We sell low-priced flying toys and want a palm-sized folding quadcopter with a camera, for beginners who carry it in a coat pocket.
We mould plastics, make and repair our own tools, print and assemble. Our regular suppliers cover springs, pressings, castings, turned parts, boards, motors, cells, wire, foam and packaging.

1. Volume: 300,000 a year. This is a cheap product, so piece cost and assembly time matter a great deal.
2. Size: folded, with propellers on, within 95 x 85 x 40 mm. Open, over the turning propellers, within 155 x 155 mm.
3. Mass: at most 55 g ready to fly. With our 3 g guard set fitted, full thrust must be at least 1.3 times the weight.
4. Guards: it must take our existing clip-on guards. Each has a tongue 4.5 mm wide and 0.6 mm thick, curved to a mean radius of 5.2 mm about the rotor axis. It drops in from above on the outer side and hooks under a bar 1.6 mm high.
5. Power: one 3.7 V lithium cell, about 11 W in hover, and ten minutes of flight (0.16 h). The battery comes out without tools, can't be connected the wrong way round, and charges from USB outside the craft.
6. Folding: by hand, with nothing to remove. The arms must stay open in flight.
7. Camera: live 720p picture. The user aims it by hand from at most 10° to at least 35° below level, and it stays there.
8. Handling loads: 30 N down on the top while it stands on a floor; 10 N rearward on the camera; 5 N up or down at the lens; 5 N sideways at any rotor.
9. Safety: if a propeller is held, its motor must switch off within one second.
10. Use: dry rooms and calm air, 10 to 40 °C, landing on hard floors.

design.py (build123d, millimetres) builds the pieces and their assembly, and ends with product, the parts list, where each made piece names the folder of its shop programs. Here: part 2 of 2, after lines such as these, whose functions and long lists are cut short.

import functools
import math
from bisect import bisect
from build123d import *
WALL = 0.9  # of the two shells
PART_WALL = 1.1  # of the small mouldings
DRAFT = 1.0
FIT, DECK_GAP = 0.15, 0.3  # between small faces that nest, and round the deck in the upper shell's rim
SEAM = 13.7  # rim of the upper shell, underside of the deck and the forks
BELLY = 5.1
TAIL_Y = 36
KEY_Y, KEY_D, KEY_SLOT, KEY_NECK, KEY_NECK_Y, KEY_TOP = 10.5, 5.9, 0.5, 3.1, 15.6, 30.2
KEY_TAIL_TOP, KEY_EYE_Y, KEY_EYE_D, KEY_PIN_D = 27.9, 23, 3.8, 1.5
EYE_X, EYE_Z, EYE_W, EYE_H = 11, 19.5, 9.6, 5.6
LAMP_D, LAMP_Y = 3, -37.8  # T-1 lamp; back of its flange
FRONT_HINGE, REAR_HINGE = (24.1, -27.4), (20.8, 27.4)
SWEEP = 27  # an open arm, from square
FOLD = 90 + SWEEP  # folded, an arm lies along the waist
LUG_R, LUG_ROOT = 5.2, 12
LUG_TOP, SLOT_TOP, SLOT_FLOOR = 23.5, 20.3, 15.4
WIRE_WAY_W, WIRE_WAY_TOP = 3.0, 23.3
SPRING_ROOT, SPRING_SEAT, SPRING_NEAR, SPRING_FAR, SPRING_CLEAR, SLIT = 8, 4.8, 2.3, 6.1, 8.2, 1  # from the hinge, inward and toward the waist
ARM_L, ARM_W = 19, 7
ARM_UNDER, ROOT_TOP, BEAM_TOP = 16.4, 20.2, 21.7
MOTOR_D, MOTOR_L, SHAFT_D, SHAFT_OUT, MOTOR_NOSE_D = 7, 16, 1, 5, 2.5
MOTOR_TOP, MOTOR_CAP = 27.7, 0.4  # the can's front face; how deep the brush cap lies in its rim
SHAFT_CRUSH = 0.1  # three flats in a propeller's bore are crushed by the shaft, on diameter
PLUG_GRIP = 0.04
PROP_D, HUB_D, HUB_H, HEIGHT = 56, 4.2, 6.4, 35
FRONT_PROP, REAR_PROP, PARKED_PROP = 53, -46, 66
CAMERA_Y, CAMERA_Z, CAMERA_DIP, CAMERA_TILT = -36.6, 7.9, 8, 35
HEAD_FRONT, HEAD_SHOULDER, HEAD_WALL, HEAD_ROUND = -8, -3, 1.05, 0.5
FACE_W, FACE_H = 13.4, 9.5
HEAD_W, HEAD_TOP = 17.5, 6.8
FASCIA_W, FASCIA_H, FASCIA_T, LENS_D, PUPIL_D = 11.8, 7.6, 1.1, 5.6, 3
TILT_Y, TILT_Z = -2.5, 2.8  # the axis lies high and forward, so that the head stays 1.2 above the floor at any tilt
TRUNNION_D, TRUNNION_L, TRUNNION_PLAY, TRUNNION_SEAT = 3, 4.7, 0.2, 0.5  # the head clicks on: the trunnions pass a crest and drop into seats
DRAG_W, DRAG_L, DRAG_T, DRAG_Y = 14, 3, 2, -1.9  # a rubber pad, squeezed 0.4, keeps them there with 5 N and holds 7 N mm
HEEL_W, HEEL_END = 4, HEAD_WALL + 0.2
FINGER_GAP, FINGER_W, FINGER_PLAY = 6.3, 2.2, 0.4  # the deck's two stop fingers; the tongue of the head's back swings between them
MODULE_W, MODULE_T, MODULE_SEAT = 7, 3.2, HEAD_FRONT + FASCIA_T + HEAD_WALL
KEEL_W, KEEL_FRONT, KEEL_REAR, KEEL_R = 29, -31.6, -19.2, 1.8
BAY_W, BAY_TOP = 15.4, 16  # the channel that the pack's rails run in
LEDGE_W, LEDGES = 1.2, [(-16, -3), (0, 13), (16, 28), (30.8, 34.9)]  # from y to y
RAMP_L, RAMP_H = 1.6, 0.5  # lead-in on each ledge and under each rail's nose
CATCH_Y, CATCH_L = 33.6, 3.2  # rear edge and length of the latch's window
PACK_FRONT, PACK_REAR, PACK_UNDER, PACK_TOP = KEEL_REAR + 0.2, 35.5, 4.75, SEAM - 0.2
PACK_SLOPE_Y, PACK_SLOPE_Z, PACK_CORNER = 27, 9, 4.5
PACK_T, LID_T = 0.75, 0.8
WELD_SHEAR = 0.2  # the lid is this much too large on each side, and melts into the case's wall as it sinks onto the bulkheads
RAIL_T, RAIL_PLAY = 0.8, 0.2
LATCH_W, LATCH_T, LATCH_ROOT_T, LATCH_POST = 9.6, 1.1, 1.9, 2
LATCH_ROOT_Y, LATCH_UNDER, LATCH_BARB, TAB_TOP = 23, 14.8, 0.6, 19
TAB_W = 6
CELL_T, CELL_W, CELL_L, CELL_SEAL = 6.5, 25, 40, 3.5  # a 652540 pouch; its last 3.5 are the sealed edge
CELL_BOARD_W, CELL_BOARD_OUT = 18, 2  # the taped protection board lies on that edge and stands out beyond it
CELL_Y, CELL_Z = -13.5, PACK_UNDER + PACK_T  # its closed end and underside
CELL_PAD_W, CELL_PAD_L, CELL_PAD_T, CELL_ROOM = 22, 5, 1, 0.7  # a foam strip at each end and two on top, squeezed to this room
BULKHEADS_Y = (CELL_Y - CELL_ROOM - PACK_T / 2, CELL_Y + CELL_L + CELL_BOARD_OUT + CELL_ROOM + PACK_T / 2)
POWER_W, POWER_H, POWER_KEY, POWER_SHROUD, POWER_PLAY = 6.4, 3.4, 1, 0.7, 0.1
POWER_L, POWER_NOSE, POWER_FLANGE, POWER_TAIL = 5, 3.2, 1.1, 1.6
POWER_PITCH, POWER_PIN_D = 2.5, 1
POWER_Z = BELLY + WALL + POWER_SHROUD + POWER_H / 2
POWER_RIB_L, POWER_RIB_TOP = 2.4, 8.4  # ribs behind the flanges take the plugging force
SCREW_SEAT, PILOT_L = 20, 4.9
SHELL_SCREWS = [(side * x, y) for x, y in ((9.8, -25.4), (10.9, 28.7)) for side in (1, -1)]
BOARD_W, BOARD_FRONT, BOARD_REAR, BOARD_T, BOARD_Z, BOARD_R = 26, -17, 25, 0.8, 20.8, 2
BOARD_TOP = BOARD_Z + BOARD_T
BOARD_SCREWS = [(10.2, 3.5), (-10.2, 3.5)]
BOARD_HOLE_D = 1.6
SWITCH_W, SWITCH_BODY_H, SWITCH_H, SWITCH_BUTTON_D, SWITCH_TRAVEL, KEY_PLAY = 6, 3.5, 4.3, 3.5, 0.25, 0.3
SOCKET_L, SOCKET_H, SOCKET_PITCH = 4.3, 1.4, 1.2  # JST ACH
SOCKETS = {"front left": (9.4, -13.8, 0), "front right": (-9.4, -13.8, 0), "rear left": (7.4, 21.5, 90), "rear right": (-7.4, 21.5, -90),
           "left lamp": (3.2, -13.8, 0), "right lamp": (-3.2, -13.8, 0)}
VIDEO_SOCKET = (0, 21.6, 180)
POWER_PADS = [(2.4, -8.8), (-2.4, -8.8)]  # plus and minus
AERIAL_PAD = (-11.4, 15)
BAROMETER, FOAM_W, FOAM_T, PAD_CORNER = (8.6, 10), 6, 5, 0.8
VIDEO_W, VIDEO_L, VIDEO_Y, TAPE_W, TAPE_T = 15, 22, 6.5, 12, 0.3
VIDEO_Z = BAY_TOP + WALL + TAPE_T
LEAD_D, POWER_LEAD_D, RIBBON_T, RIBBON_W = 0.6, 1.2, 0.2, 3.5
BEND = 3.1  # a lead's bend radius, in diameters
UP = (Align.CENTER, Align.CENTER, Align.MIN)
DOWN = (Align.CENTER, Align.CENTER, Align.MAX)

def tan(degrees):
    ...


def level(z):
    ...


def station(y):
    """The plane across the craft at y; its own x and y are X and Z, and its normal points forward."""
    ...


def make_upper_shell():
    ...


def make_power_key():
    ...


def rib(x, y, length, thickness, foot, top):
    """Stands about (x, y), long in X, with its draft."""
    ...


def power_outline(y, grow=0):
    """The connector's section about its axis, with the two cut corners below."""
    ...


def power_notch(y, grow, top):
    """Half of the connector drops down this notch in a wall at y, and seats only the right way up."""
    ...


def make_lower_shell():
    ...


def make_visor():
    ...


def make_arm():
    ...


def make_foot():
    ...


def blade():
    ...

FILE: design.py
@functools.cache
def make_propeller_b():
    """Turns anticlockwise, seen from above."""
    with BuildPart() as propeller:
        with BuildSketch(Plane.XZ) as hub:
            Polygon((0, 0), (HUB_D / 2 - 0.04, 0), (HUB_D / 2, 1.8), (HUB_D / 2, 4.4), (HUB_D / 2 - 0.06, HUB_H), (0, HUB_H), align=None)
            fillet(hub.vertices().group_by(Axis.Y)[-1].sort_by(Axis.X)[-1], 0.8)
        revolve(axis=Axis.Z)
        with BuildSketch():
            Circle(SHAFT_D / 2 + 0.1)
            RegularPolygon((SHAFT_D - SHAFT_CRUSH) / 2, 3, major_radius=False, mode=Mode.INTERSECT)
        extrude(amount=MOTOR_TOP + SHAFT_OUT - HEIGHT + HUB_H, mode=Mode.SUBTRACT)
        Cone(SHAFT_D / 2 + 0.3, SHAFT_D / 2 - 0.1, 0.4, align=UP, mode=Mode.SUBTRACT)
        add([blade(), blade().rotate(Axis.Z, 180)])
    return propeller.part


def make_propeller_a():
    """Turns clockwise, seen from above."""
    return mirror(make_propeller_b(), about=Plane.XZ)


def head_block(wall=0):
    """The camera head's snout, or the room in it."""
    low = -FACE_H / 2 + wall
    front = MODULE_SEAT if wall else HEAD_FRONT
    t = (front - HEAD_FRONT) / (HEAD_SHOULDER - HEAD_FRONT)
    stations = [(front, FACE_W + (HEAD_W - 0.2 - FACE_W) * t - 2.2 * wall, low, FACE_H / 2 + (HEAD_TOP - FACE_H / 2) * t - 1.1 * wall),
                (HEAD_SHOULDER + 0.2 * wall, HEAD_W - 0.1 - 2 * wall, low - 0.07, HEAD_TOP - wall), (wall, HEAD_W - 2 * wall, low - 0.13, HEAD_TOP + 0.06 - wall)]
    with BuildPart() as block:
        for y, width, under, top in stations:
            with BuildSketch(station(y)):
                with Locations((0, (under + top) / 2)):
                    RectangleRounded(width, top - under, 0.9 - wall / 2)
        loft(ruled=True)
    return block.part


def head_room():
    """With a flat for the rubber pad, and a notch at the top by which the ribbon leaves."""
    with BuildPart() as room:
        add(head_block(HEAD_WALL))
        with Locations((0, DRAG_Y, HEAD_TOP - HEAD_WALL - 0.01)):
            Box(DRAG_W + 0.2, DRAG_L + 0.1, DRAG_T, align=DOWN)
        with Locations((0, 0, HEAD_TOP)):
            Box(RIBBON_W + 2, 1.2, 3)
    return room.part


def trunnion_slot():
    """In each side of the head: a ramp from the back up to a crest, and the seat behind it."""
    radius = (TRUNNION_D + TRUNNION_PLAY) / 2
    crest = (TILT_Y + math.sqrt(radius ** 2 - (radius - TRUNNION_SEAT) ** 2), TILT_Z - radius + TRUNNION_SEAT)
    top = TILT_Z + radius + TRUNNION_SEAT
    with BuildSketch(Plane.YZ) as slot:
        with Locations((TILT_Y, TILT_Z + TRUNNION_SEAT / 2)):
            SlotCenterToCenter(TRUNNION_SEAT, 2 * radius, rotation=90)
        Polygon((TILT_Y, crest[1]), crest, (0, TILT_Z - radius), (0, top), (TILT_Y, top), align=None)
    return slot.sketch


@functools.cache
def make_camera_housing():
    with BuildPart() as housing:
        add(head_block())
        fillet(housing.faces().sort_by(Axis.Y)[0].edges(), HEAD_ROUND)
        add(head_room(), mode=Mode.SUBTRACT)
        with BuildSketch(station(HEAD_FRONT)):
            RectangleRounded(FASCIA_W + 0.1, FASCIA_H + 0.1, 0.65)
        extrude(amount=-FASCIA_T, mode=Mode.SUBTRACT)
        chamfer(housing.faces().sort_by(Axis.Y)[0].inner_wires().edges(), 0.15)
        with BuildSketch(station(HEAD_FRONT)):
            Circle(LENS_D / 2 + 0.05)
        extrude(amount=-3, mode=Mode.SUBTRACT)
        extrude(trunnion_slot(), amount=HEAD_W / 2 + 1, both=True, mode=Mode.SUBTRACT)
        with Locations((0, HEEL_END, -FACE_H / 2 - 0.1)):  # a heel meets the keel at full tilt
            Box(HEEL_W, HEEL_END, HEAD_WALL - 0.05, align=(Align.CENTER, Align.MAX, Align.MIN))
    return housing.part


@functools.cache
def make_camera_back():
    """Closes the housing but for the trunnions' way in; two pegs and the heel locate it."""
    low, high, way = -FACE_H / 2 - 0.1, HEAD_TOP - 1.9, TILT_Z - TRUNNION_D / 2 - 0.4
    with BuildPart() as back:
        with BuildSketch(station(0)):
            with Locations((0, (low + way) / 2)):
                RectangleRounded(HEAD_W, way - low, 0.9)
            with Locations((0, (low + high) / 2)):
                RectangleRounded(FINGER_GAP - 2 * FINGER_PLAY, high - low, 0.9)
            with Locations((0, low)):
                Rectangle(HEEL_W + 2 * FIT, 2 * HEAD_WALL + FIT, mode=Mode.SUBTRACT)
        extrude(amount=-HEAD_WALL)
        with Locations(*[(side * (HEAD_W / 2 - HEAD_WALL - 0.6), 0, (low + way) / 2) for side in (1, -1)]):
            Box(1, 0.8, 1.6, align=(Align.CENTER, Align.MAX, Align.CENTER))
    return back.part


@functools.cache
def make_fascia():
    with BuildPart() as fascia:
        with BuildSketch(station(HEAD_FRONT + FASCIA_T)):
            RectangleRounded(FASCIA_W, FASCIA_H, 0.6)
            Circle(LENS_D / 2 + 0.05, mode=Mode.SUBTRACT)
        extrude(amount=FASCIA_T)
    return fascia.part


def pack_block(wall=0):
    """The battery case's outside, or the room in it."""
    with BuildPart() as block:
        with BuildSketch(level(PACK_TOP)) as plan:
            with Locations((0, (PACK_FRONT + PACK_REAR) / 2)):
                Rectangle(KEEL_W - 2 * wall, PACK_REAR - PACK_FRONT - 2 * wall)
            fillet(plan.vertices().group_by(Axis.Y)[-1], PACK_CORNER - wall)
        extrude(amount=PACK_UNDER - PACK_TOP - 1, taper=DRAFT * 0.7)
        with BuildSketch(Plane.YZ) as side:
            rise = (PACK_SLOPE_Z - PACK_UNDER) / (PACK_REAR - PACK_SLOPE_Y)
            Polygon((PACK_FRONT - 1, PACK_UNDER + wall), (PACK_SLOPE_Y - wall / 4, PACK_UNDER + wall), (PACK_REAR + 1, PACK_SLOPE_Z + rise + wall * 1.12), (PACK_REAR + 1, SEAM), (PACK_FRONT - 1, SEAM), align=None)
            fillet(side.vertices().group_by(Axis.Y)[0].sort_by(Axis.X)[-1], 6 - wall)
        extrude(amount=KEEL_W, both=True, mode=Mode.INTERSECT)
        fillet([e for e in block.edges() if e.bounding_box().max.Z < PACK_SLOPE_Z + wall + 0.3 and e.center().Y > PACK_FRONT + 3
                and (abs(e.center().X) > 1 or e.center().Y > PACK_REAR - 3)], KEEL_R - wall)
    return block.part


def lid_outline(z, inset):
    with BuildSketch(level(z)) as outline:
        with Locations((0, (PACK_FRONT + PACK_REAR) / 2)):
            Rectangle(KEEL_W - 2 * inset, PACK_REAR - PACK_FRONT - 2 * inset)
        fillet(outline.vertices().group_by(Axis.Y)[-1], PACK_CORNER - inset)
    return outline.sketch


def socket_notch():
    return power_notch(PACK_FRONT + PACK_T / 2, 0, PACK_TOP)


@functools.cache
def make_battery_case():
    """A bulkhead at each end of the cell backs a foam strip and seats the lid; the leads pass over the front one's shoulders."""
    seat, front, flange = PACK_TOP - LID_T, BULKHEADS_Y[0], PACK_FRONT + PACK_T + POWER_FLANGE + 0.2
    with BuildPart() as inside:
        add(rib(0, front, CELL_PAD_W - 1, PACK_T, PACK_UNDER, seat))
        add(rib(0, front, KEEL_W, PACK_T + 0.05, PACK_UNDER, seat - 2.4))
        add(rib(0, BULKHEADS_Y[1], KEEL_W, PACK_T, PACK_UNDER, seat))
        for side in (1, -1):
            add(rib(side * (POWER_W + POWER_FLANGE) / 2, (flange + front) / 2, PACK_T, front - flange, PACK_UNDER, POWER_RIB_TOP))
            add(rib(side * CELL_W / 3, (PACK_FRONT + front) / 2, PACK_T, front - PACK_FRONT, PACK_UNDER, POWER_RIB_TOP + 1))
        add(pack_block(PACK_T / 2), mode=Mode.INTERSECT)
    with BuildPart() as case:
        add(pack_block())
        add(pack_block(PACK_T), mode=Mode.SUBTRACT)
        add(inside.part)
        add(socket_notch(), mode=Mode.SUBTRACT)
    return case.part


@functools.cache
def make_battery_lid():
    neck, lip, nose = BAY_W / 2 - LEDGE_W - RAIL_PLAY, SEAM + WALL + 0.1, PACK_FRONT + 1.5
    top, tab, under = LATCH_UNDER + LATCH_T, TAIL_Y + 0.6, PACK_TOP - LID_T
    with BuildPart() as rails:
        with BuildSketch(station(nose)):
            Polygon((neck - RAIL_T, PACK_TOP), (neck, PACK_TOP), (neck, lip), (BAY_W / 2 - RAIL_PLAY, lip), (BAY_W / 2 - RAIL_PLAY, lip + RAIL_T), (neck - RAIL_T, lip + RAIL_T), align=None)
        extrude(amount=nose + 1 - PACK_REAR)
        chamfer([e for e in rails.edges().filter_by(Axis.Z) if e.center().X > neck + 0.5 and e.center().Y < 0], 0.8)
        with BuildSketch(Plane.YZ.offset(neck)):
            Polygon((nose, lip), (nose + RAMP_L, lip), (nose, lip + RAMP_H), align=None)
        extrude(amount=2 * LEDGE_W, mode=Mode.SUBTRACT)
        mirror(about=Plane.YZ)
    with BuildPart() as lid:
        extrude(lid_outline(under, PACK_T - WELD_SHEAR), amount=LID_T)
        chamfer(lid.edges().group_by(Axis.Z)[0], WELD_SHEAR + 0.05)
        with BuildSketch(station(PACK_FRONT)):  # draft for the slides that form the rails
            Polygon((neck, PACK_TOP), (KEEL_W / 2, PACK_TOP - (KEEL_W / 2 - neck) * tan(DRAFT * 0.6)), (KEEL_W / 2, SEAM), (neck, SEAM), align=None)
            mirror(about=Plane.YZ)
        extrude(amount=PACK_FRONT - PACK_REAR, mode=Mode.SUBTRACT)
        add(rails.part)
        with Locations((0, LATCH_ROOT_Y, PACK_TOP - 2)):  # window under the latch
            Box(LATCH_W + 0.4, 20, 3, align=(Align.CENTER, Align.MIN, Align.MIN), mode=Mode.SUBTRACT)
        with Locations((0, LATCH_ROOT_Y, PACK_TOP)):  # the latch's post runs from rail to rail
            Box(2 * neck - RAIL_T, LATCH_POST, lip + RAIL_T - PACK_TOP, align=(Align.CENTER, Align.MAX, Align.MIN))
        with BuildSketch(Plane.YZ):  # its tongue, which lets go under 3 N on the tab
            Polygon((LATCH_ROOT_Y - LATCH_POST, top - LATCH_ROOT_T), (LATCH_ROOT_Y, top - LATCH_ROOT_T), (CATCH_Y, LATCH_UNDER), (CATCH_Y, top), (LATCH_ROOT_Y - LATCH_POST / 2, top),
                    (LATCH_ROOT_Y - LATCH_POST, lip + RAIL_T), align=None)
        extrude(amount=LATCH_W / 2, both=True)
        with BuildSketch(Plane.YZ):  # its barb and thumb tab
            Polygon((CATCH_Y - CATCH_L + 0.4, LATCH_UNDER), (tab + 1.2, LATCH_UNDER), (tab + 1.1, TAB_TOP), (tab + 0.1, TAB_TOP), (tab, top), (CATCH_Y - 0.1, top),
                    (CATCH_Y - 0.1, BAY_TOP + LATCH_BARB), (CATCH_Y - 0.6, BAY_TOP + LATCH_BARB), (CATCH_Y - CATCH_L + 0.4, top), align=None)
        extrude(amount=TAB_W / 2, both=True)
        with Locations((0, PACK_FRONT + 0.6, PACK_TOP)):  # a tongue fills the notch over the socket and holds it down
            Box(POWER_W, 1.1, LID_T, align=DOWN)
        with BuildSketch(level(under)):
            with Locations((0, PACK_FRONT + 0.6)):
                Rectangle(POWER_W, 1.1)
        extrude(amount=POWER_Z + POWER_H / 2 + 0.1 - under, taper=DRAFT * 0.6)
    return lid.part


def make_motor_can():
    with BuildPart() as can:
        Cylinder(MOTOR_D / 2, MOTOR_L, align=DOWN)
        fillet(can.edges().group_by(Axis.Z)[-1], 0.4)
        Cylinder(MOTOR_NOSE_D / 2, 0.5, align=UP)
        with Locations((0, 0, -MOTOR_L)):
            Cylinder(MOTOR_D / 2 - 0.5, MOTOR_CAP, align=UP, mode=Mode.SUBTRACT)
        with Locations((0, 0, 0.5)):
            Hole(SHAFT_D / 2 + 0.03, MOTOR_L - 1.5)
    return can.part


def make_motor_shaft():
    with BuildPart() as shaft:
        with Locations((0, 0, SHAFT_OUT)):
            Cylinder(SHAFT_D / 2, SHAFT_OUT + MOTOR_L - 3, align=DOWN)
        chamfer(shaft.edges().group_by(Axis.Z)[-1], 0.1)
    return shaft.part


def make_lamp():
    """T-1 LED, with its leads cropped."""
    with BuildPart() as lamp:
        Cylinder(LAMP_D / 2 + 0.4, 1, align=UP)
        Cylinder(LAMP_D / 2, 3.7, align=UP)
        with Locations((0, 0, 3.7)):
            Sphere(LAMP_D / 2, arc_size1=0, align=UP)
        with Locations((1.27, 0, 0), (-1.27, 0, 0)):
            Box(0.5, 0.5, 2.5, align=DOWN)
    return lamp.part


def make_camera_module():
    with BuildPart() as module:
        with Locations((0, MODULE_SEAT, 0)):
            Box(MODULE_W, MODULE_T, MODULE_W, align=(Align.CENTER, Align.MIN, Align.CENTER))
        with BuildSketch(station(MODULE_SEAT)):
            Circle(LENS_D / 2)
        extrude(amount=MODULE_SEAT - HEAD_FRONT - 0.6)
    return module.part


def make_camera_lens():
    with BuildPart() as lens:
        with BuildSketch():
            with BuildLine():
                pupil = RadiusArc((0, HEAD_FRONT), (PUPIL_D / 2, HEAD_FRONT + 0.25), -4.6)
                rim = RadiusArc((PUPIL_D / 2, HEAD_FRONT + 0.1), (LENS_D / 2, HEAD_FRONT + 0.4), -10)
                Line(pupil @ 1, rim @ 0)
                Polyline(rim @ 1, (LENS_D / 2, HEAD_FRONT + 0.6), (0, HEAD_FRONT + 0.6), pupil @ 0)
            make_face()
        revolve(axis=Axis.Y)
    return lens.part


def make_flight_board():
    with BuildPart() as board:
        with BuildSketch():
            with Locations((0, (BOARD_FRONT + BOARD_REAR) / 2)):
                RectangleRounded(BOARD_W, BOARD_REAR - BOARD_FRONT, BOARD_R)
            with Locations(*BOARD_SCREWS):
                Circle(BOARD_HOLE_D / 2, mode=Mode.SUBTRACT)
            with Locations(*POWER_PADS):
                Circle(POWER_LEAD_D / 2 + 0.05, mode=Mode.SUBTRACT)
        extrude(amount=BOARD_T)
    return board.part


def make_video_module():
    with BuildPart() as module:
        with BuildSketch():
            RectangleRounded(VIDEO_W, VIDEO_L, 1)
        extrude(amount=BOARD_T)
        for x, y, size in ((0, -9, (12, 3.4, 1.2)), (-2.5, -2.5, (7, 7, 0.9)), (4.4, -2.5, (4, 5, 1.4)), (-3, 5, (5, 5, 0.9)), (3.6, 3.6, (3.2, 2.5, 0.8)), (4, 7.2, (2.9, 1.6, 1.1)), (0, 9.8, (5.4, 2, 1.4))):
            with Locations((x, y, BOARD_T)):  # ribbon socket, encoder, memory, radio, crystal, regulator and the lead's header
                Box(*size, align=UP)
    return module.part


def pad(width, length, thickness):
    with BuildPart() as piece:
        with BuildSketch():
            RectangleRounded(width, length, PAD_CORNER)
        extrude(amount=thickness)
    return piece.part


def make_sensor_foam():
    return pad(FOAM_W, FOAM_W, FOAM_T)


def make_friction_pad():
    return pad(DRAG_W, DRAG_L, DRAG_T)


def make_cell_pad():
    return pad(CELL_PAD_W, CELL_PAD_L, CELL_PAD_T)


def make_tape():
    return pad(TAPE_W, TAPE_W, TAPE_T)


def socket(poles):
    """A low wire-to-board header; the plug drops in from above, and a rib on one side keys it."""
    width = poles * SOCKET_PITCH + 1.8
    with BuildPart() as header:
        Box(width, SOCKET_L, SOCKET_H, align=UP)
        with Locations((0, -0.6, 0.2)):
            Box(width - 1, SOCKET_L, SOCKET_H, align=UP, mode=Mode.SUBTRACT)
        with Locations((width / 2 - 0.6, 0, 0.2)):
            Box(0.4, 0.8, SOCKET_H - 0.2, align=UP)
    return header.part


def plug(poles):
    width = poles * SOCKET_PITCH + 0.8 + PLUG_GRIP
    with BuildPart() as housing:
        with Locations((0, -0.6, 0.2)):
            Box(width, SOCKET_L, SOCKET_H - 0.2, align=UP)
        with Locations((width / 2 - 0.1, 0, 0)):
            Box(0.4, 0.8, SOCKET_H, align=UP, mode=Mode.SUBTRACT)
    return housing.part


def make_socket():
    return socket(2)


def make_plug():
    return plug(2)


def make_video_socket():
    return socket(4)


def make_video_plug():
    return plug(4)


def make_switch_body():
    with BuildPart() as body:
        Box(SWITCH_W, SWITCH_W, SWITCH_BODY_H, align=UP)
        with Locations((0, 2.25, 0), (0, -2.25, 0)):  # terminals
            Box(SWITCH_W + 3, 0.7, 0.3, align=UP)
        with Locations((0, 0, SWITCH_BODY_H)):
            Cylinder(SWITCH_BUTTON_D / 2 + 0.1, 1.3, align=DOWN, mode=Mode.SUBTRACT)
    return body.part


def make_switch_button():
    with BuildPart() as button:
        with Locations((0, 0, SWITCH_H)):
            Cylinder(SWITCH_BUTTON_D / 2, SWITCH_H - SWITCH_BODY_H + 1.3 - SWITCH_TRAVEL, align=DOWN)
        chamfer(button.edges().group_by(Axis.Z)[-1], 0.15)
    return button.part


def power_pins(y):
    """The two poles, pointing to -Y."""
    return [Location((side * POWER_PITCH / 2, y, 0), (90, 0, 0)) for side in (1, -1)]


def make_battery_plug():
    """The shroud's mouth lies on y = 0 and looks toward +Y; two solder cups stand on its back."""
    with BuildPart() as male:
        extrude(power_outline(0, POWER_SHROUD), amount=POWER_L)
        with Locations((0, -WALL - 0.15, 0)):
            Box(POWER_W + 2 * POWER_SHROUD + 2 * POWER_FLANGE, POWER_FLANGE, POWER_H, align=(Align.CENTER, Align.MAX, Align.CENTER))
        extrude(power_outline(0, POWER_PLAY), amount=POWER_NOSE, mode=Mode.SUBTRACT)
        loft([power_outline(0, POWER_PLAY + 0.3), power_outline(-0.4, POWER_PLAY)], mode=Mode.SUBTRACT)
        with Locations(*power_pins(-0.6)):
            Cone(POWER_PIN_D / 2 - 0.3, POWER_PIN_D / 2, 0.3, align=DOWN)
            Cylinder(POWER_PIN_D / 2, POWER_L + POWER_TAIL - 0.6, align=UP)
    return male.part


def make_battery_socket():
    """The pack's front lies on y = 0, and the nose stands out toward -Y; two solder tabs stand on its back."""
    back = POWER_L - POWER_NOSE + 0.1
    with BuildPart() as female:
        extrude(power_outline(back), amount=back + POWER_NOSE)
        chamfer(female.faces().sort_by(Axis.Y)[0].edges(), 0.25)
        with Locations((0, back, 0)):
            Box(POWER_W + 2 * POWER_FLANGE, POWER_FLANGE, POWER_H, align=(Align.CENTER, Align.MAX, Align.CENTER))
        with Locations(*power_pins(-POWER_NOSE)):
            CounterSinkHole(POWER_PIN_D / 2 + 0.02, POWER_PIN_D / 2 + 0.3, POWER_NOSE, 90)
        with Locations(*[(side * POWER_PITCH / 2, back, 0) for side in (1, -1)]):
            Box(0.4, POWER_TAIL, POWER_H - 0.6, align=(Align.CENTER, Align.MIN, Align.CENTER))
    return female.part


def make_cell():
    """The closed end lies on y = 0; the protection board is taped to the sealed edge at the other."""
    body = CELL_L - CELL_SEAL
    with BuildPart() as cell:
        Box(CELL_W, body, CELL_T, align=(Align.CENTER, Align.MIN, Align.MIN))
        fillet(cell.edges().filter_by(Axis.Y), 1.8)
        chamfer(cell.faces().sort_by(Axis.Y)[0].edges(), 0.4)
        with Locations((0, body, 1.9)):
            Box(CELL_W, CELL_SEAL, 0.4, align=(Align.CENTER, Align.MIN, Align.MIN))
            Box(CELL_BOARD_W, CELL_SEAL + CELL_BOARD_OUT, CELL_T - 2, align=(Align.CENTER, Align.MIN, Align.MIN))
    return cell.part


def make_screw():
    """TAPPING 1.4x5"""
    with BuildPart() as screw:
        with BuildSketch(Plane.XZ) as side:
            Polygon((0, -5), (0.15, -5), (0.7, -3.9), (0.7, 0), (1.35, 0), (1.35, 1.15), (0, 1.15), align=None)
            fillet(side.vertices().group_by(Axis.Y)[-1].sort_by(Axis.X)[-1], 0.5)
        revolve(axis=Axis.Z)
        with Locations((0, 0, 1.15)), PolarLocations(0, 2, angular_range=180):
            Box(1.5, 0.3, 0.7, align=DOWN, mode=Mode.SUBTRACT)
    return screw.part


# Where things stand
CORNERS = {"front left": (1, FRONT_HINGE, -SWEEP), "front right": (-1, FRONT_HINGE, -SWEEP), "rear left": (1, REAR_HINGE, SWEEP), "rear right": (-1, REAR_HINGE, SWEEP)}
PODS = {name: Location((side * x, y, 0), (0, 0, sweep if side > 0 else 180 - sweep)) * Location((ARM_L, 0, 0)) for name, (side, (x, y), sweep) in CORNERS.items()}
BLADES = {"front left": FRONT_PROP, "front right": -FRONT_PROP, "rear left": REAR_PROP, "rear right": -REAR_PROP}

HUBS = {name: Location(PODS[name].position + Vector(0, 0, HEIGHT - HUB_H), (0, 0, turn)) for name, turn in BLADES.items()}
CLOCKWISE, ANTICLOCKWISE = ("front left", "rear right"), ("front right", "rear left")
HEAD = Location((0, CAMERA_Y, CAMERA_Z), (CAMERA_DIP, 0, 0))
LAMPS = [Location((side * EYE_X, LAMP_Y, EYE_Z), (90, 0, 0)) for side in (1, -1)]
SWITCH = Location((0, KEY_Y, BOARD_TOP))
CELL_PADS = [Location((0, CELL_Y, CELL_Z + CELL_T / 2), (90, 0, 0)), Location((0, CELL_Y + CELL_L + CELL_BOARD_OUT, CELL_Z + CELL_T - CELL_PAD_L / 2), (-90, 0, 0)),
             *[Location((0, CELL_Y + k * CELL_L / 4, CELL_Z + CELL_T)) for k in (1, 3)]]


def on_board(x, y, turn=0):
    return Location((x, y, BOARD_TOP), (0, 0, turn))


def spot(place, *point):
    return [round(v, 3) for v in (place * Location(point)).position]


def run(body, corners, radius, place=Location()):
    """A lead's way round these corners, as points with their headings."""
    corners = [Vector(spot(place, *c)) for c in corners]
    ways = [(b - a).normalized() for a, b in zip(corners, corners[1:])]
    points = [(corners[0], ways[0])]
    for corner, before, after in zip(corners[1:], ways, ways[1:]):
        half = math.radians(before.get_angle(after)) / 2
        reach, middle = radius * math.tan(half), corner + (after - before).normalized() * radius * (1 / math.cos(half) - 1)
        points += [(corner - before * reach, before), (middle, (before + after).normalized()), (corner + after * reach, after)]
    points.append((corners[-1], ways[-1]))
    kept = [p for p, q in zip(points, points[1:]) if (q[0] - p[0]).length > 0.25] + points[-1:]
    return [[body, [round(v, 3) for v in at], [round(v, 3) for v in way]] for at, way in kept]


def lead(colour, through, d=LEAD_D):
    return {"d": d, "finish": f"{colour} plastic", "through": through}


def into_plug(place, across):
    """The last two corners of a lead that ends in a plug."""
    return [spot(place, across, -SOCKET_L / 2 - out, SOCKET_H / 2) for out in (2.3, 0.6)]


def motor_leads(name):
    """Down from the brush cap, up the foot's duct, along the beam, over the detent's track, up the hollow pivot and through the upper lug."""
    pod, bend, cap, duct = PODS[name], BEND * LEAD_D, MOTOR_TOP - MOTOR_L + MOTOR_CAP, -MOTOR_D / 2 - 0.45
    beam, lug = ARM_UNDER + 1.8, WIRE_WAY_TOP - LEAD_D
    for side, colour in zip((1, -1), ("red", "blue") if name in CLOCKWISE else ("white", "black")):
        y = side * (LEAD_D / 2 + 0.05)
        arm = run(f"{name} arm", [(duct + 2 * bend, y, cap), (duct + 2 * bend, y, cap - bend), (duct, y, cap - bend), (duct, y, beam), (bend - ARM_L, y, beam)], bend, pod)
        pivot = [spot(pod, -ARM_L, y, beam + bend), spot(pod, -ARM_L, y, lug)]
        inward = [spot(pod, -ARM_L - (12.6 if "front" in name else 7.6), y, lug)]
        yield lead(colour, arm + run("body", pivot + inward + into_plug(on_board(*SOCKETS[name]), side * SOCKET_PITCH / 2), bend))


def lamp_leads(lamp, name):
    """A loop in the keel lets the upper shell lift off while they are plugged in."""
    for side, colour in ((1, "red"), (-1, "black")):
        start, (x, y, z) = spot(lamp, side * 1.27, 0, -2.5), spot(lamp, side * 1.27, 0, -4)
        ahead, end = into_plug(on_board(*SOCKETS[name]), side * SOCKET_PITCH / 2)
        loop, down, up, low = ahead[0] + math.copysign(1.4, x), KEEL_FRONT + 2.6, KEEL_FRONT + 7, BELLY + 5.5
        yield lead(colour, run("body", [start, (x, y, z), (loop, down, z), (loop, down, low), (loop, up, low), (loop, up, ahead[2]), ahead, end], BEND * LEAD_D))


def power_leads():
    """In the pack they run the length of the cell, so the socket is soldered on outside the case."""
    bend, high, back = BEND * POWER_LEAD_D, BAY_TOP + WALL + POWER_LEAD_D / 2 + 0.05, KEEL_REAR - POWER_L - POWER_TAIL
    tab, end, beside, top = PACK_FRONT + POWER_L - POWER_NOSE + POWER_TAIL / 2 + 0.1, CELL_Y + CELL_L + 0.6, (CELL_W + POWER_LEAD_D) / 2, CELL_Z + CELL_T - 0.5
    for (x, y), colour in zip(POWER_PADS, ("red", "black")):
        side = math.copysign(1, x)
        pole, turn = side * POWER_PITCH / 2, back - bend - 0.05
        yield lead(colour, run("body", [(pole, back, POWER_Z), (pole, turn, POWER_Z), (x, turn, high), (x, y, high), (x, y, BOARD_TOP)], bend), POWER_LEAD_D)
        yield lead(colour, run("pack", [(pole + side * 0.2, tab, POWER_Z + 0.6), (side * beside, tab, top), (side * beside, end, top), (side * CELL_BOARD_W / 2, end, top - 0.4)], bend), POWER_LEAD_D)


def video_leads():
    bend, start, low = BEND * LEAD_D, VIDEO_Y + VIDEO_L / 2 - 0.2, VIDEO_Z + BOARD_T + 0.3
    for k, colour in enumerate(("red", "black", "yellow", "white")):
        x, y, z = into_plug(on_board(*VIDEO_SOCKET), (k - 1.5) * SOCKET_PITCH)[1]
        yield lead(colour, run("body", [(x, start, low), (x, BOARD_REAR + 3, low), (x, BOARD_REAR + 3, z), (x, y, z)], bend))


def ribbon():
    """A hump under the hood is its slack for the tilt."""
    back, socket_z = MODULE_SEAT + MODULE_T, VIDEO_Z + BOARD_T + 0.6
    head = run("camera", [(0, back, 1), (0, -0.2, 1), (0, -0.2, HEAD_TOP)], 1.5, HEAD)
    hump = [(0, CAMERA_Y - 1.3, socket_z - 2), (0, CAMERA_Y - 1.3, socket_z + 3), (0, CAMERA_Y + 5, socket_z + 3), (0, -27, socket_z), (0, VIDEO_Y - VIDEO_L / 2 + 0.3, socket_z)]
    return lead("orange", head + run("body", hump, 2), RIBBON_T)


def aerials():
    """Quarter-wave wires for 2.4 GHz, laid along the tail and the left side."""
    x, y = AERIAL_PAD
    yield lead("white", run("body", [(x, y, BOARD_TOP), (x, y, 24.6), (x + 1, 25.5, 24.6), (-4, 29, 24.6), (5, 29, 24.6)], BEND * LEAD_D))
    x, y, z = VIDEO_W / 2 - 1, VIDEO_Y + VIDEO_L / 2 - 1, VIDEO_Z + BOARD_T
    yield lead("grey", run("body", [(x, y, z + 0.2), (x + 2.5, y - 3, z + 0.8), (13, y - 7, z + 0.8), (13, -13, z + 0.8)], BEND * LEAD_D))


if __name__ == "__main__":
    can, shaft, screw = make_motor_can(), make_motor_shaft(), make_screw()
    motors = [pod * Location((0, 0, MOTOR_TOP)) for pod in PODS.values()]
    assembly = Compound(children=[
        Location() * make_lower_shell(),  # Lower shell-1
        Location() * make_upper_shell(),  # Upper shell-1
        Location() * make_power_key(),  # Power key-1
        Location() * make_visor(),  # Visor-1
        *[place * make_lamp() for place in LAMPS],  # Lamp
        *[pod * make_arm() for pod in PODS.values()],  # Arm
        *[pod * make_foot() for pod in PODS.values()],  # Foot
        *[place * can for place in motors],  # Motor can
        *[place * shaft for place in motors],  # Motor shaft
        *[HUBS[name] * make_propeller_a() for name in CLOCKWISE],  # Propeller A
        *[HUBS[name] * make_propeller_b() for name in ANTICLOCKWISE],  # Propeller B
        HEAD * make_camera_housing(),  # Camera housing-1
        HEAD * make_camera_back(),  # Camera back-1
        HEAD * Location((0, DRAG_Y, HEAD_TOP - HEAD_WALL - DRAG_T)) * make_friction_pad(),  # Friction pad-1
        HEAD * make_fascia(),  # Fascia-1
        HEAD * make_camera_module(),  # Camera module-1
        HEAD * make_camera_lens(),  # Camera lens-1
        Location((0, 0, BOARD_Z)) * make_flight_board(),  # Flight board-1
        SWITCH * make_switch_body(),  # Switch body-1
        SWITCH * make_switch_button(),  # Switch button-1
        on_board(*BAROMETER) * make_sensor_foam(),  # Sensor foam-1
        *[on_board(*place) * make_socket() for place in SOCKETS.values()],  # Socket
        *[on_board(*place) * make_plug() for place in SOCKETS.values()],  # Plug
        on_board(*VIDEO_SOCKET) * make_video_socket(),  # Video socket-1
        on_board(*VIDEO_SOCKET) * make_video_plug(),  # Video plug-1
        Location((0, VIDEO_Y, VIDEO_Z)) * make_video_module(),  # Video module-1
        Location((0, VIDEO_Y, VIDEO_Z - TAPE_T)) * make_tape(),  # Tape-1
        Location((0, KEEL_REAR, POWER_Z)) * make_battery_plug(),  # Battery plug-1
        Location() * make_battery_case(),  # Battery case-1
        Location() * make_battery_lid(),  # Battery lid-1
        Location((0, PACK_FRONT, POWER_Z)) * make_battery_socket(),  # Battery socket-1
        Location((0, CELL_Y, CELL_Z)) * make_cell(),  # Cell-1
        *[place * make_cell_pad() for place in CELL_PADS],  # Cell pad
        *[Location((x, y, SCREW_SEAT), (180, 0, 0)) * screw for x, y in SHELL_SCREWS],  # Screw
        *[on_board(x, y) * screw for x, y in BOARD_SCREWS],  # Screw
    ])

    GREY = "#dedfe0 plastic"
    MOTOR = "coreless motor 7 x 16, shaft 1, 3.7 V, 46000 rpm free, 1.5 ohm, 1.7 mN m stalled"
    CAMERA = "camera module 720p, 7 x 7, on a 3.5 mm ribbon, 2.8 V 0.1 W"
    TACT = "tactile switch 6 x 6 x 4.3, surface mount, 1.6 N"
    NUMBER = {name: k + 1 for k, name in enumerate(CORNERS)}
    PROPELLER = {name: f"Propeller {hand}-{k + 1}" for hand, names in (("A", CLOCKWISE), ("B", ANTICLOCKWISE)) for k, name in enumerate(names)}
    FOLDS = {name: side * (1 if sweep < 0 else -1) for name, (side, _, sweep) in CORNERS.items()}  # the sense in which each arm folds
    ABOVE, BELOW, AHEAD, BEHIND = [0, 0, 1], [0, 0, -1], [0, -1, 0], [0, 1, 0]
    LOOK = [0, -math.cos(math.radians(CAMERA_DIP)), -math.sin(math.radians(CAMERA_DIP))]
    HEAD_UP = [0, LOOK[2], -LOOK[1]]
    LATCH_PRESS, KEY_PRESS, DETENT_PRESS = 5.5, 3, 3.8  # degrees

    def moulded(name, material="ABS", finish=GREY):
        return {name: {"folder": name.lower().replace(" ", "_"), "material": material, "finish": finish}}

    def put(copies, way, travel):
        return {"put": copies if isinstance(copies, list) else [copies], "from": way, "travel": travel}

    def each(piece, count):
        return [f"{piece}-{k + 1}" for k in range(count)]

    def detent(name):
        side, (x, y), _ = CORNERS[name]
        waist = -math.copysign(1, y)
        (x0, x1), (y0, y1) = sorted(side * (x + u) for u in (-SPRING_ROOT, LUG_R + 1)), sorted(y + waist * v for v in (SPRING_NEAR - SLIT + 0.1, SPRING_CLEAR - 0.3))
        return {"name": f"{name} detent", "of": "Lower shell-1", "at": [side * (x - SPRING_ROOT), y + waist * (SPRING_NEAR + SPRING_FAR) / 2, (SEAM + SLOT_FLOOR) / 2],
                "axis": [0, side, 0], "range": [0, DETENT_PRESS], "box": [[x0, y0, SEAM - 0.1], [x1, y1, ARM_UNDER + 1]]}

    def parked(fold):
        """The arms folded so far, with the blades held side by side."""
        pose = {f"{name} fold": fold for name in CORNERS}
        for name, (side, _, _) in CORNERS.items():
            spin = -1 if name in CLOCKWISE else 1
            pose[f"{name} rotor"] = 3060 + spin * (side * PARKED_PROP - BLADES[name]) % 180 - spin * FOLDS[name] * fold
        return pose

    product = {
        "name": "Mini folding camera quadcopter",
        "yearly": 300000,
        "pieces": {
            # Feet in PA6 and the pack in PP, as ABS does not fill their thin hooks and walls
            **moulded("Lower shell"), **moulded("Upper shell"), **moulded("Power key"), **moulded("Arm"), **moulded("Foot", "PA6"),
            **moulded("Camera housing"), **moulded("Camera back"), **moulded("Battery case", "PP"), **moulded("Battery lid", "PP"),
            **moulded("Visor", finish="#101012 plastic"), **moulded("Fascia", finish="#101012 plastic"),
            **moulded("Propeller A", "PP", "#58595b plastic"), **moulded("Propeller B", "PP", "#58595b plastic"),
            "Flight board": {"folder": "flight_board", "material": "FR4", "finish": "green"},
            "Sensor foam": {"folder": "sensor_foam", "material": "foam", "finish": "dark grey foam"},
            "Friction pad": {"folder": "friction_pad", "material": "rubber EPDM", "finish": "black rubber"},
            "Cell pad": {"folder": "cell_pad", "material": "foam", "finish": "dark grey foam"},
            "Motor can": {"bought": MOTOR, "material": "steel, nickel plated", "finish": "nickel", "grams": 2.45},
            "Motor shaft": {"bought": MOTOR, "material": "stainless steel", "finish": "steel", "grams": 0.11},
            "Lamp": {"bought": "white LED 3 mm, 3 V 10 mA", "material": "epoxy", "finish": "white plastic", "grams": 0.08},
            "Camera module": {"bought": CAMERA, "material": "plastic", "finish": "black plastic", "grams": 0.3},
            "Camera lens": {"bought": CAMERA, "material": "glass", "finish": "#27493c plastic", "grams": 0.02},
            "Video module": {"bought": "WiFi video module 15 x 22, 2.4 GHz, 3.7 V 0.8 W, with serial port", "material": "FR4", "finish": "#1f4f8f plastic", "grams": 1.3},
            "Switch body": {"bought": TACT, "material": "pa6", "finish": "black plastic", "grams": 0.25},
            "Switch button": {"bought": TACT, "material": "pom", "finish": "grey plastic", "grams": 0.025},
            "Socket": {"bought": "JST ACH header BM02B, 2 poles, 2.5 A", "material": "LCP", "finish": "ivory plastic", "grams": 0.03},
            "Plug": {"bought": "JST ACH plug, 2 poles, 2.5 A", "material": "PBT", "finish": "black plastic", "grams": 0.03},
            "Video socket": {"bought": "JST ACH header BM04B, 4 poles, 2 A", "material": "LCP", "finish": "ivory plastic", "grams": 0.05},
            "Video plug": {"bought": "JST ACH plug, 4 poles, 2 A", "material": "PBT", "finish": "black plastic", "grams": 0.05},
            "Battery plug": {"bought": "keyed battery connector, male, shrouded, 2 gold banana pins of 1 mm at 2.5, 9 A, 15 A peak", "material": "PA6", "finish": "white plastic", "grams": 0.2},
            "Battery socket": {"bought": "keyed battery connector, female, 2 poles at 2.5, 9 A, 15 A peak", "material": "PA6", "finish": "white plastic", "grams": 0.2},
            "Cell": {"bought": "high-rate lithium polymer pouch cell 652540, 3.7 V, 0.45 Ah, 20 C, 40 C peak, with a protection board that opens at 15 A or by its own thermistor",
                     "material": "cell in aluminium foil", "finish": "aluminium", "grams": 11.7},
            "Tape": {"bought": "double-sided foam tape pad 12 x 12 x 0.3", "material": "foam", "finish": "white foam", "grams": 0.02},
            "Screw": {"bought": "TAPPING 1.4x5"},
        },
        "bodies": {
            "body": ["Lower shell-1"],
            **{f"{name} arm": [f"Arm-{n}", f"Foot-{n}", f"Motor can-{n}"] for name, n in NUMBER.items()},
            **{f"{name} rotor": [f"Motor shaft-{n}", PROPELLER[name]] for name, n in NUMBER.items()},
            "camera": ["Camera housing-1", "Camera back-1", "Friction pad-1", "Fascia-1", "Camera module-1", "Camera lens-1"],
            "pack": ["Battery case-1", "Battery lid-1", "Battery socket-1", "Cell-1", *each("Cell pad", 4)],
            "button": ["Switch button-1"],
        },
        "joins": [
            *[[f"Motor can-{n}", f"Arm-{n}", "press"] for n in NUMBER.values()],  # on crush ribs, between the sleeve's lip and the foot
            *[[f"Foot-{n}", f"Arm-{n}", "snap"] for n in NUMBER.values()],
            *[[PROPELLER[name], f"Motor shaft-{n}", "press"] for name, n in NUMBER.items()],
            *[[lamp, "Visor-1", "glue"] for lamp in each("Lamp", 2)],
            ["Visor-1", "Upper shell-1", "glue"], ["Power key-1", "Upper shell-1", "glue"],
            *[[copy, "Camera housing-1", "glue"] for copy in ("Camera module-1", "Friction pad-1", "Fascia-1", "Camera back-1")],
            *[[copy, "Flight board-1", "solder"] for copy in (*each("Socket", 6), "Video socket-1", "Switch body-1")],
            *[[*pair, "press"] for pair in (*zip(each("Plug", 6), each("Socket", 6)), ("Video plug-1", "Video socket-1"))],  # a friction lock, which a pick undoes
            ["Sensor foam-1", "Upper shell-1", "glue"],
            ["Tape-1", "Lower shell-1", "glue"], ["Video module-1", "Tape-1", "glue"],
            ["Battery plug-1", "Lower shell-1", "glue"],
            *[[strip, "Cell-1", "glue"] for strip in each("Cell pad", 4)],
            ["Battery lid-1", "Battery case-1", "weld"],  # ultrasonic shear joint, drawn with its interference
        ],
        "joints": [
            *[{"name": f"{name} fold", "type": "hinge", "on": "body", "moves": f"{name} arm", "at": spot(PODS[name], -ARM_L, 0, ROOT_TOP), "axis": [0, 0, FOLDS[name]],
               "range": [0, FOLD], "holds_by": ["Lower shell-1", f"Arm-{n}"]} for name, n in NUMBER.items()],
            *[{"name": f"{name} rotor", "type": "hinge", "on": f"{name} arm", "moves": f"{name} rotor", "at": spot(PODS[name], 0, 0, MOTOR_TOP),
               "axis": BELOW if name in CLOCKWISE else ABOVE} for name in CORNERS],
            {"name": "camera tilt", "type": "hinge", "on": "body", "moves": "camera", "at": spot(HEAD, 0, TILT_Y, TILT_Z), "axis": [1, 0, 0], "range": [0, CAMERA_TILT],
             "holds_by": ["Friction pad-1", "Lower shell-1"]},
            {"name": "battery", "type": "slide", "on": "body", "moves": "pack", "at": [0, 0, SEAM], "axis": BEHIND, "range": [0, 52], "comes_out": True,
             "holds_by": ["Battery lid-1", "Lower shell-1"], "after": {"battery latch": LATCH_PRESS}},
            {"name": "power switch", "type": "slide", "on": "body", "moves": "button", "at": spot(SWITCH, 0, 0, SWITCH_H), "axis": BELOW, "range": [0, SWITCH_TRAVEL]},
        ],
        "limbs": [
            # Each of these bends along its length
            *[detent(name) for name in CORNERS],
            {"name": "battery latch", "of": "Battery lid-1", "at": [0, LATCH_ROOT_Y, LATCH_UNDER + LATCH_T - LATCH_ROOT_T / 2], "axis": [-1, 0, 0], "range": [0, LATCH_PRESS],
             "box": [[-LATCH_W / 2 - 0.1, LATCH_ROOT_Y, SEAM], [LATCH_W / 2 + 0.1, TAIL_Y + 3, TAB_TOP + 1]]},
            {"name": "power key", "of": "Power key-1", "at": [0, KEY_EYE_Y - 2, KEY_TAIL_TOP - PART_WALL / 2], "axis": [1, 0, 0], "range": [0, KEY_PRESS],
             "box": [[-KEY_D, KEY_Y - KEY_D, BOARD_TOP], [KEY_D, KEY_EYE_Y - 2, HEIGHT]]},
        ],
        "followers": [
            *[{"joint": f"{name} detent", "between": [f"{name} detent", f"Arm-{n}"], "toward": -1} for name, n in NUMBER.items()],
            {"joint": "power switch", "between": ["Switch button-1", "power key"], "toward": -1},
        ],
        "stops": [
            *[{"joint": f"{name} fold", "at": end, "between": [f"Arm-{n}", "Upper shell-1"]} for name, n in NUMBER.items() for end in (0, FOLD)],
            {"joint": "camera tilt", "at": 0, "between": ["Camera housing-1", "Lower shell-1"]},
            {"joint": "camera tilt", "at": CAMERA_TILT, "between": ["Camera housing-1", "Lower shell-1"]},
        ],
        # Hover takes 16300 rpm, 0.65 mN m and 1 A a motor. Full throttle at 3.7 V gives 20000 rpm, 1 mN m at 1.4 A, and 73 g of thrust in all.
        "drives": [{"joint": f"{name} rotor", "by": [f"Motor can-{n}", f"Motor shaft-{n}"], "rated": 0.0007, "peak": 0.001, "speed": 20000 * 6} for name, n in NUMBER.items()],
        "tools": [{"on": "Camera housing-1", "at": spot(HEAD, 0, HEAD_FRONT, 0), "payload_kg": 0}],
        "balances": True,  # it flies
        # Supply: one cell, 3.7 V, 9 A steady and 18 A peak, cut off at 15 A by its protection board; keyed battery connector (9 A, 15 A peak) and two 22 AWG leads to J1 of the flight board.
        #   Out of the craft, the pack is charged through the same keyed socket by the kit's USB lead, which holds the 4.2 V charger and, like the handset, is a product of its own.
        # VBAT, 3.7 V, 3 A in hover, 6 A at full throttle, 11.5 A at most (all four from rest on a full cell): four motors, 2.4 A each if stalled, each on a low-side CSD16301Q2 (5 A)
        #   with a flyback diode and a shunt, by which the controller limits its current to 2 A and stops it after half a second there; each by a 2.5 A plug and
        #   two leads through its arm's pivot; two lamps, 10 mA each, on one transistor; the video module, 0.25 A, behind a high-side switch, by the four-pole lead with its serial line.
        # 3.0 V, 40 mA, from the regulator: controller, radio, attitude sensor and barometer, all on the board. The camera is fed by the video module through its ribbon.
        # No brakes or encoders. On the power key or the handset's stop button the controller turns all four gates off, and resistors hold them off while it sleeps.
        "cables": [
            *[wire for name in CORNERS for wire in motor_leads(name)],
            *lamp_leads(LAMPS[0], "left lamp"), *lamp_leads(LAMPS[1], "right lamp"),
            *power_leads(), *video_leads(), ribbon(), *aerials(),
        ],
        "order": [
            {"put": ["Lower shell-1"]},
            put("Battery plug-1", ABOVE, 14),
            {"group": "camera", "steps": [{"put": ["Camera housing-1"]}, put(["Camera module-1", "Camera lens-1"], [-v for v in LOOK], 12),
                                          put("Friction pad-1", [-v for v in LOOK], 6), put("Fascia-1", LOOK, 4), put("Camera back-1", [-v for v in LOOK], 4)]},
            {"put": ["@camera"], "path": [[-(TRUNNION_SEAT - 0.05) * v for v in HEAD_UP], [12 * v for v in LOOK]]},
            put("Tape-1", ABOVE, 6), put("Video module-1", ABOVE, 6),
            {"group": "flight board", "steps": [{"put": ["Flight board-1"]}, put([*each("Socket", 6), "Video socket-1"], ABOVE, 5),
                                                put(["Switch body-1", "Switch button-1"], ABOVE, 5)]},
            put("@flight board", ABOVE, 8), put(["Screw-5", "Screw-6"], ABOVE, 10),
            # A motor's crimped leads are threaded over the detent's track and up the pivot, and only then clicked into their plug, which is wider than that way
            *[step for name, n in NUMBER.items() for step in (
                {"group": f"{name} arm", "steps": [{"put": [f"Arm-{n}"]}, put([f"Motor can-{n}", f"Motor shaft-{n}"], BELOW, 20), put(f"Foot-{n}", BELOW, 12)]},
                put(f"@{name} arm", ABOVE, 28))],
            {"group": "visor", "steps": [{"put": ["Visor-1"]}, put(each("Lamp", 2), BEHIND, 8)]},
            {"group": "upper shell", "steps": [{"put": ["Upper shell-1"]}, put("Power key-1", BELOW, 20), put("Sensor foam-1", BELOW, 16), put("@visor", AHEAD, 12)]},
            put([*each("Plug", 6), "Video plug-1"], ABOVE, 6),
            put("@upper shell", ABOVE, 22), put(each("Screw", 4), BELOW, 24),
            {"group": "cell", "steps": [{"put": ["Cell-1"]}, put("Cell pad-1", AHEAD, 4), put("Cell pad-2", BEHIND, 4), put(["Cell pad-3", "Cell pad-4"], ABOVE, 4)]},
            {"group": "pack", "steps": [{"put": ["Battery case-1"]}, put(["@cell", "Battery socket-1"], ABOVE, 10), put("Battery lid-1", ABOVE, 8)]},
            put("@pack", BEHIND, 58),
            put(list(PROPELLER.values()), ABOVE, 8),
        ],
        "show": [
            {"move": {"power key": KEY_PRESS}, "seconds": 0.3},
            {"move": {"power key": 0}, "light": True, "seconds": 0.3},
            {"move": {f"{name} rotor": 1440 for name in CORNERS}, "seconds": 1.5, "steady": True},
            {"move": {"camera tilt": 12, **{f"{name} rotor": 2880 for name in CORNERS}}, "seconds": 1.5, "steady": True},
            {"move": {"camera tilt": 0, **parked(0)}, "seconds": 0.6},
            {"move": parked(FOLD), "seconds": 1.2},
            {"move": parked(0), "seconds": 1.2},
        ],
        "spec": {"size": [None, None, HEIGHT], "grams": 42, "volts": 3.7, "watts": 11, "run_hours": 0.16,
                 "loads": [{"on": "Upper shell-1", "newtons": 30, "way": BELOW, "at": [0, 0, KEY_TOP]}, {"on": "Camera housing-1", "newtons": 10, "way": BEHIND},
                           {"joint": "front left fold", "newtons": 5}, {"joint": "rear left fold", "newtons": 5}, {"joint": "camera tilt", "newtons": 5}]},
    }
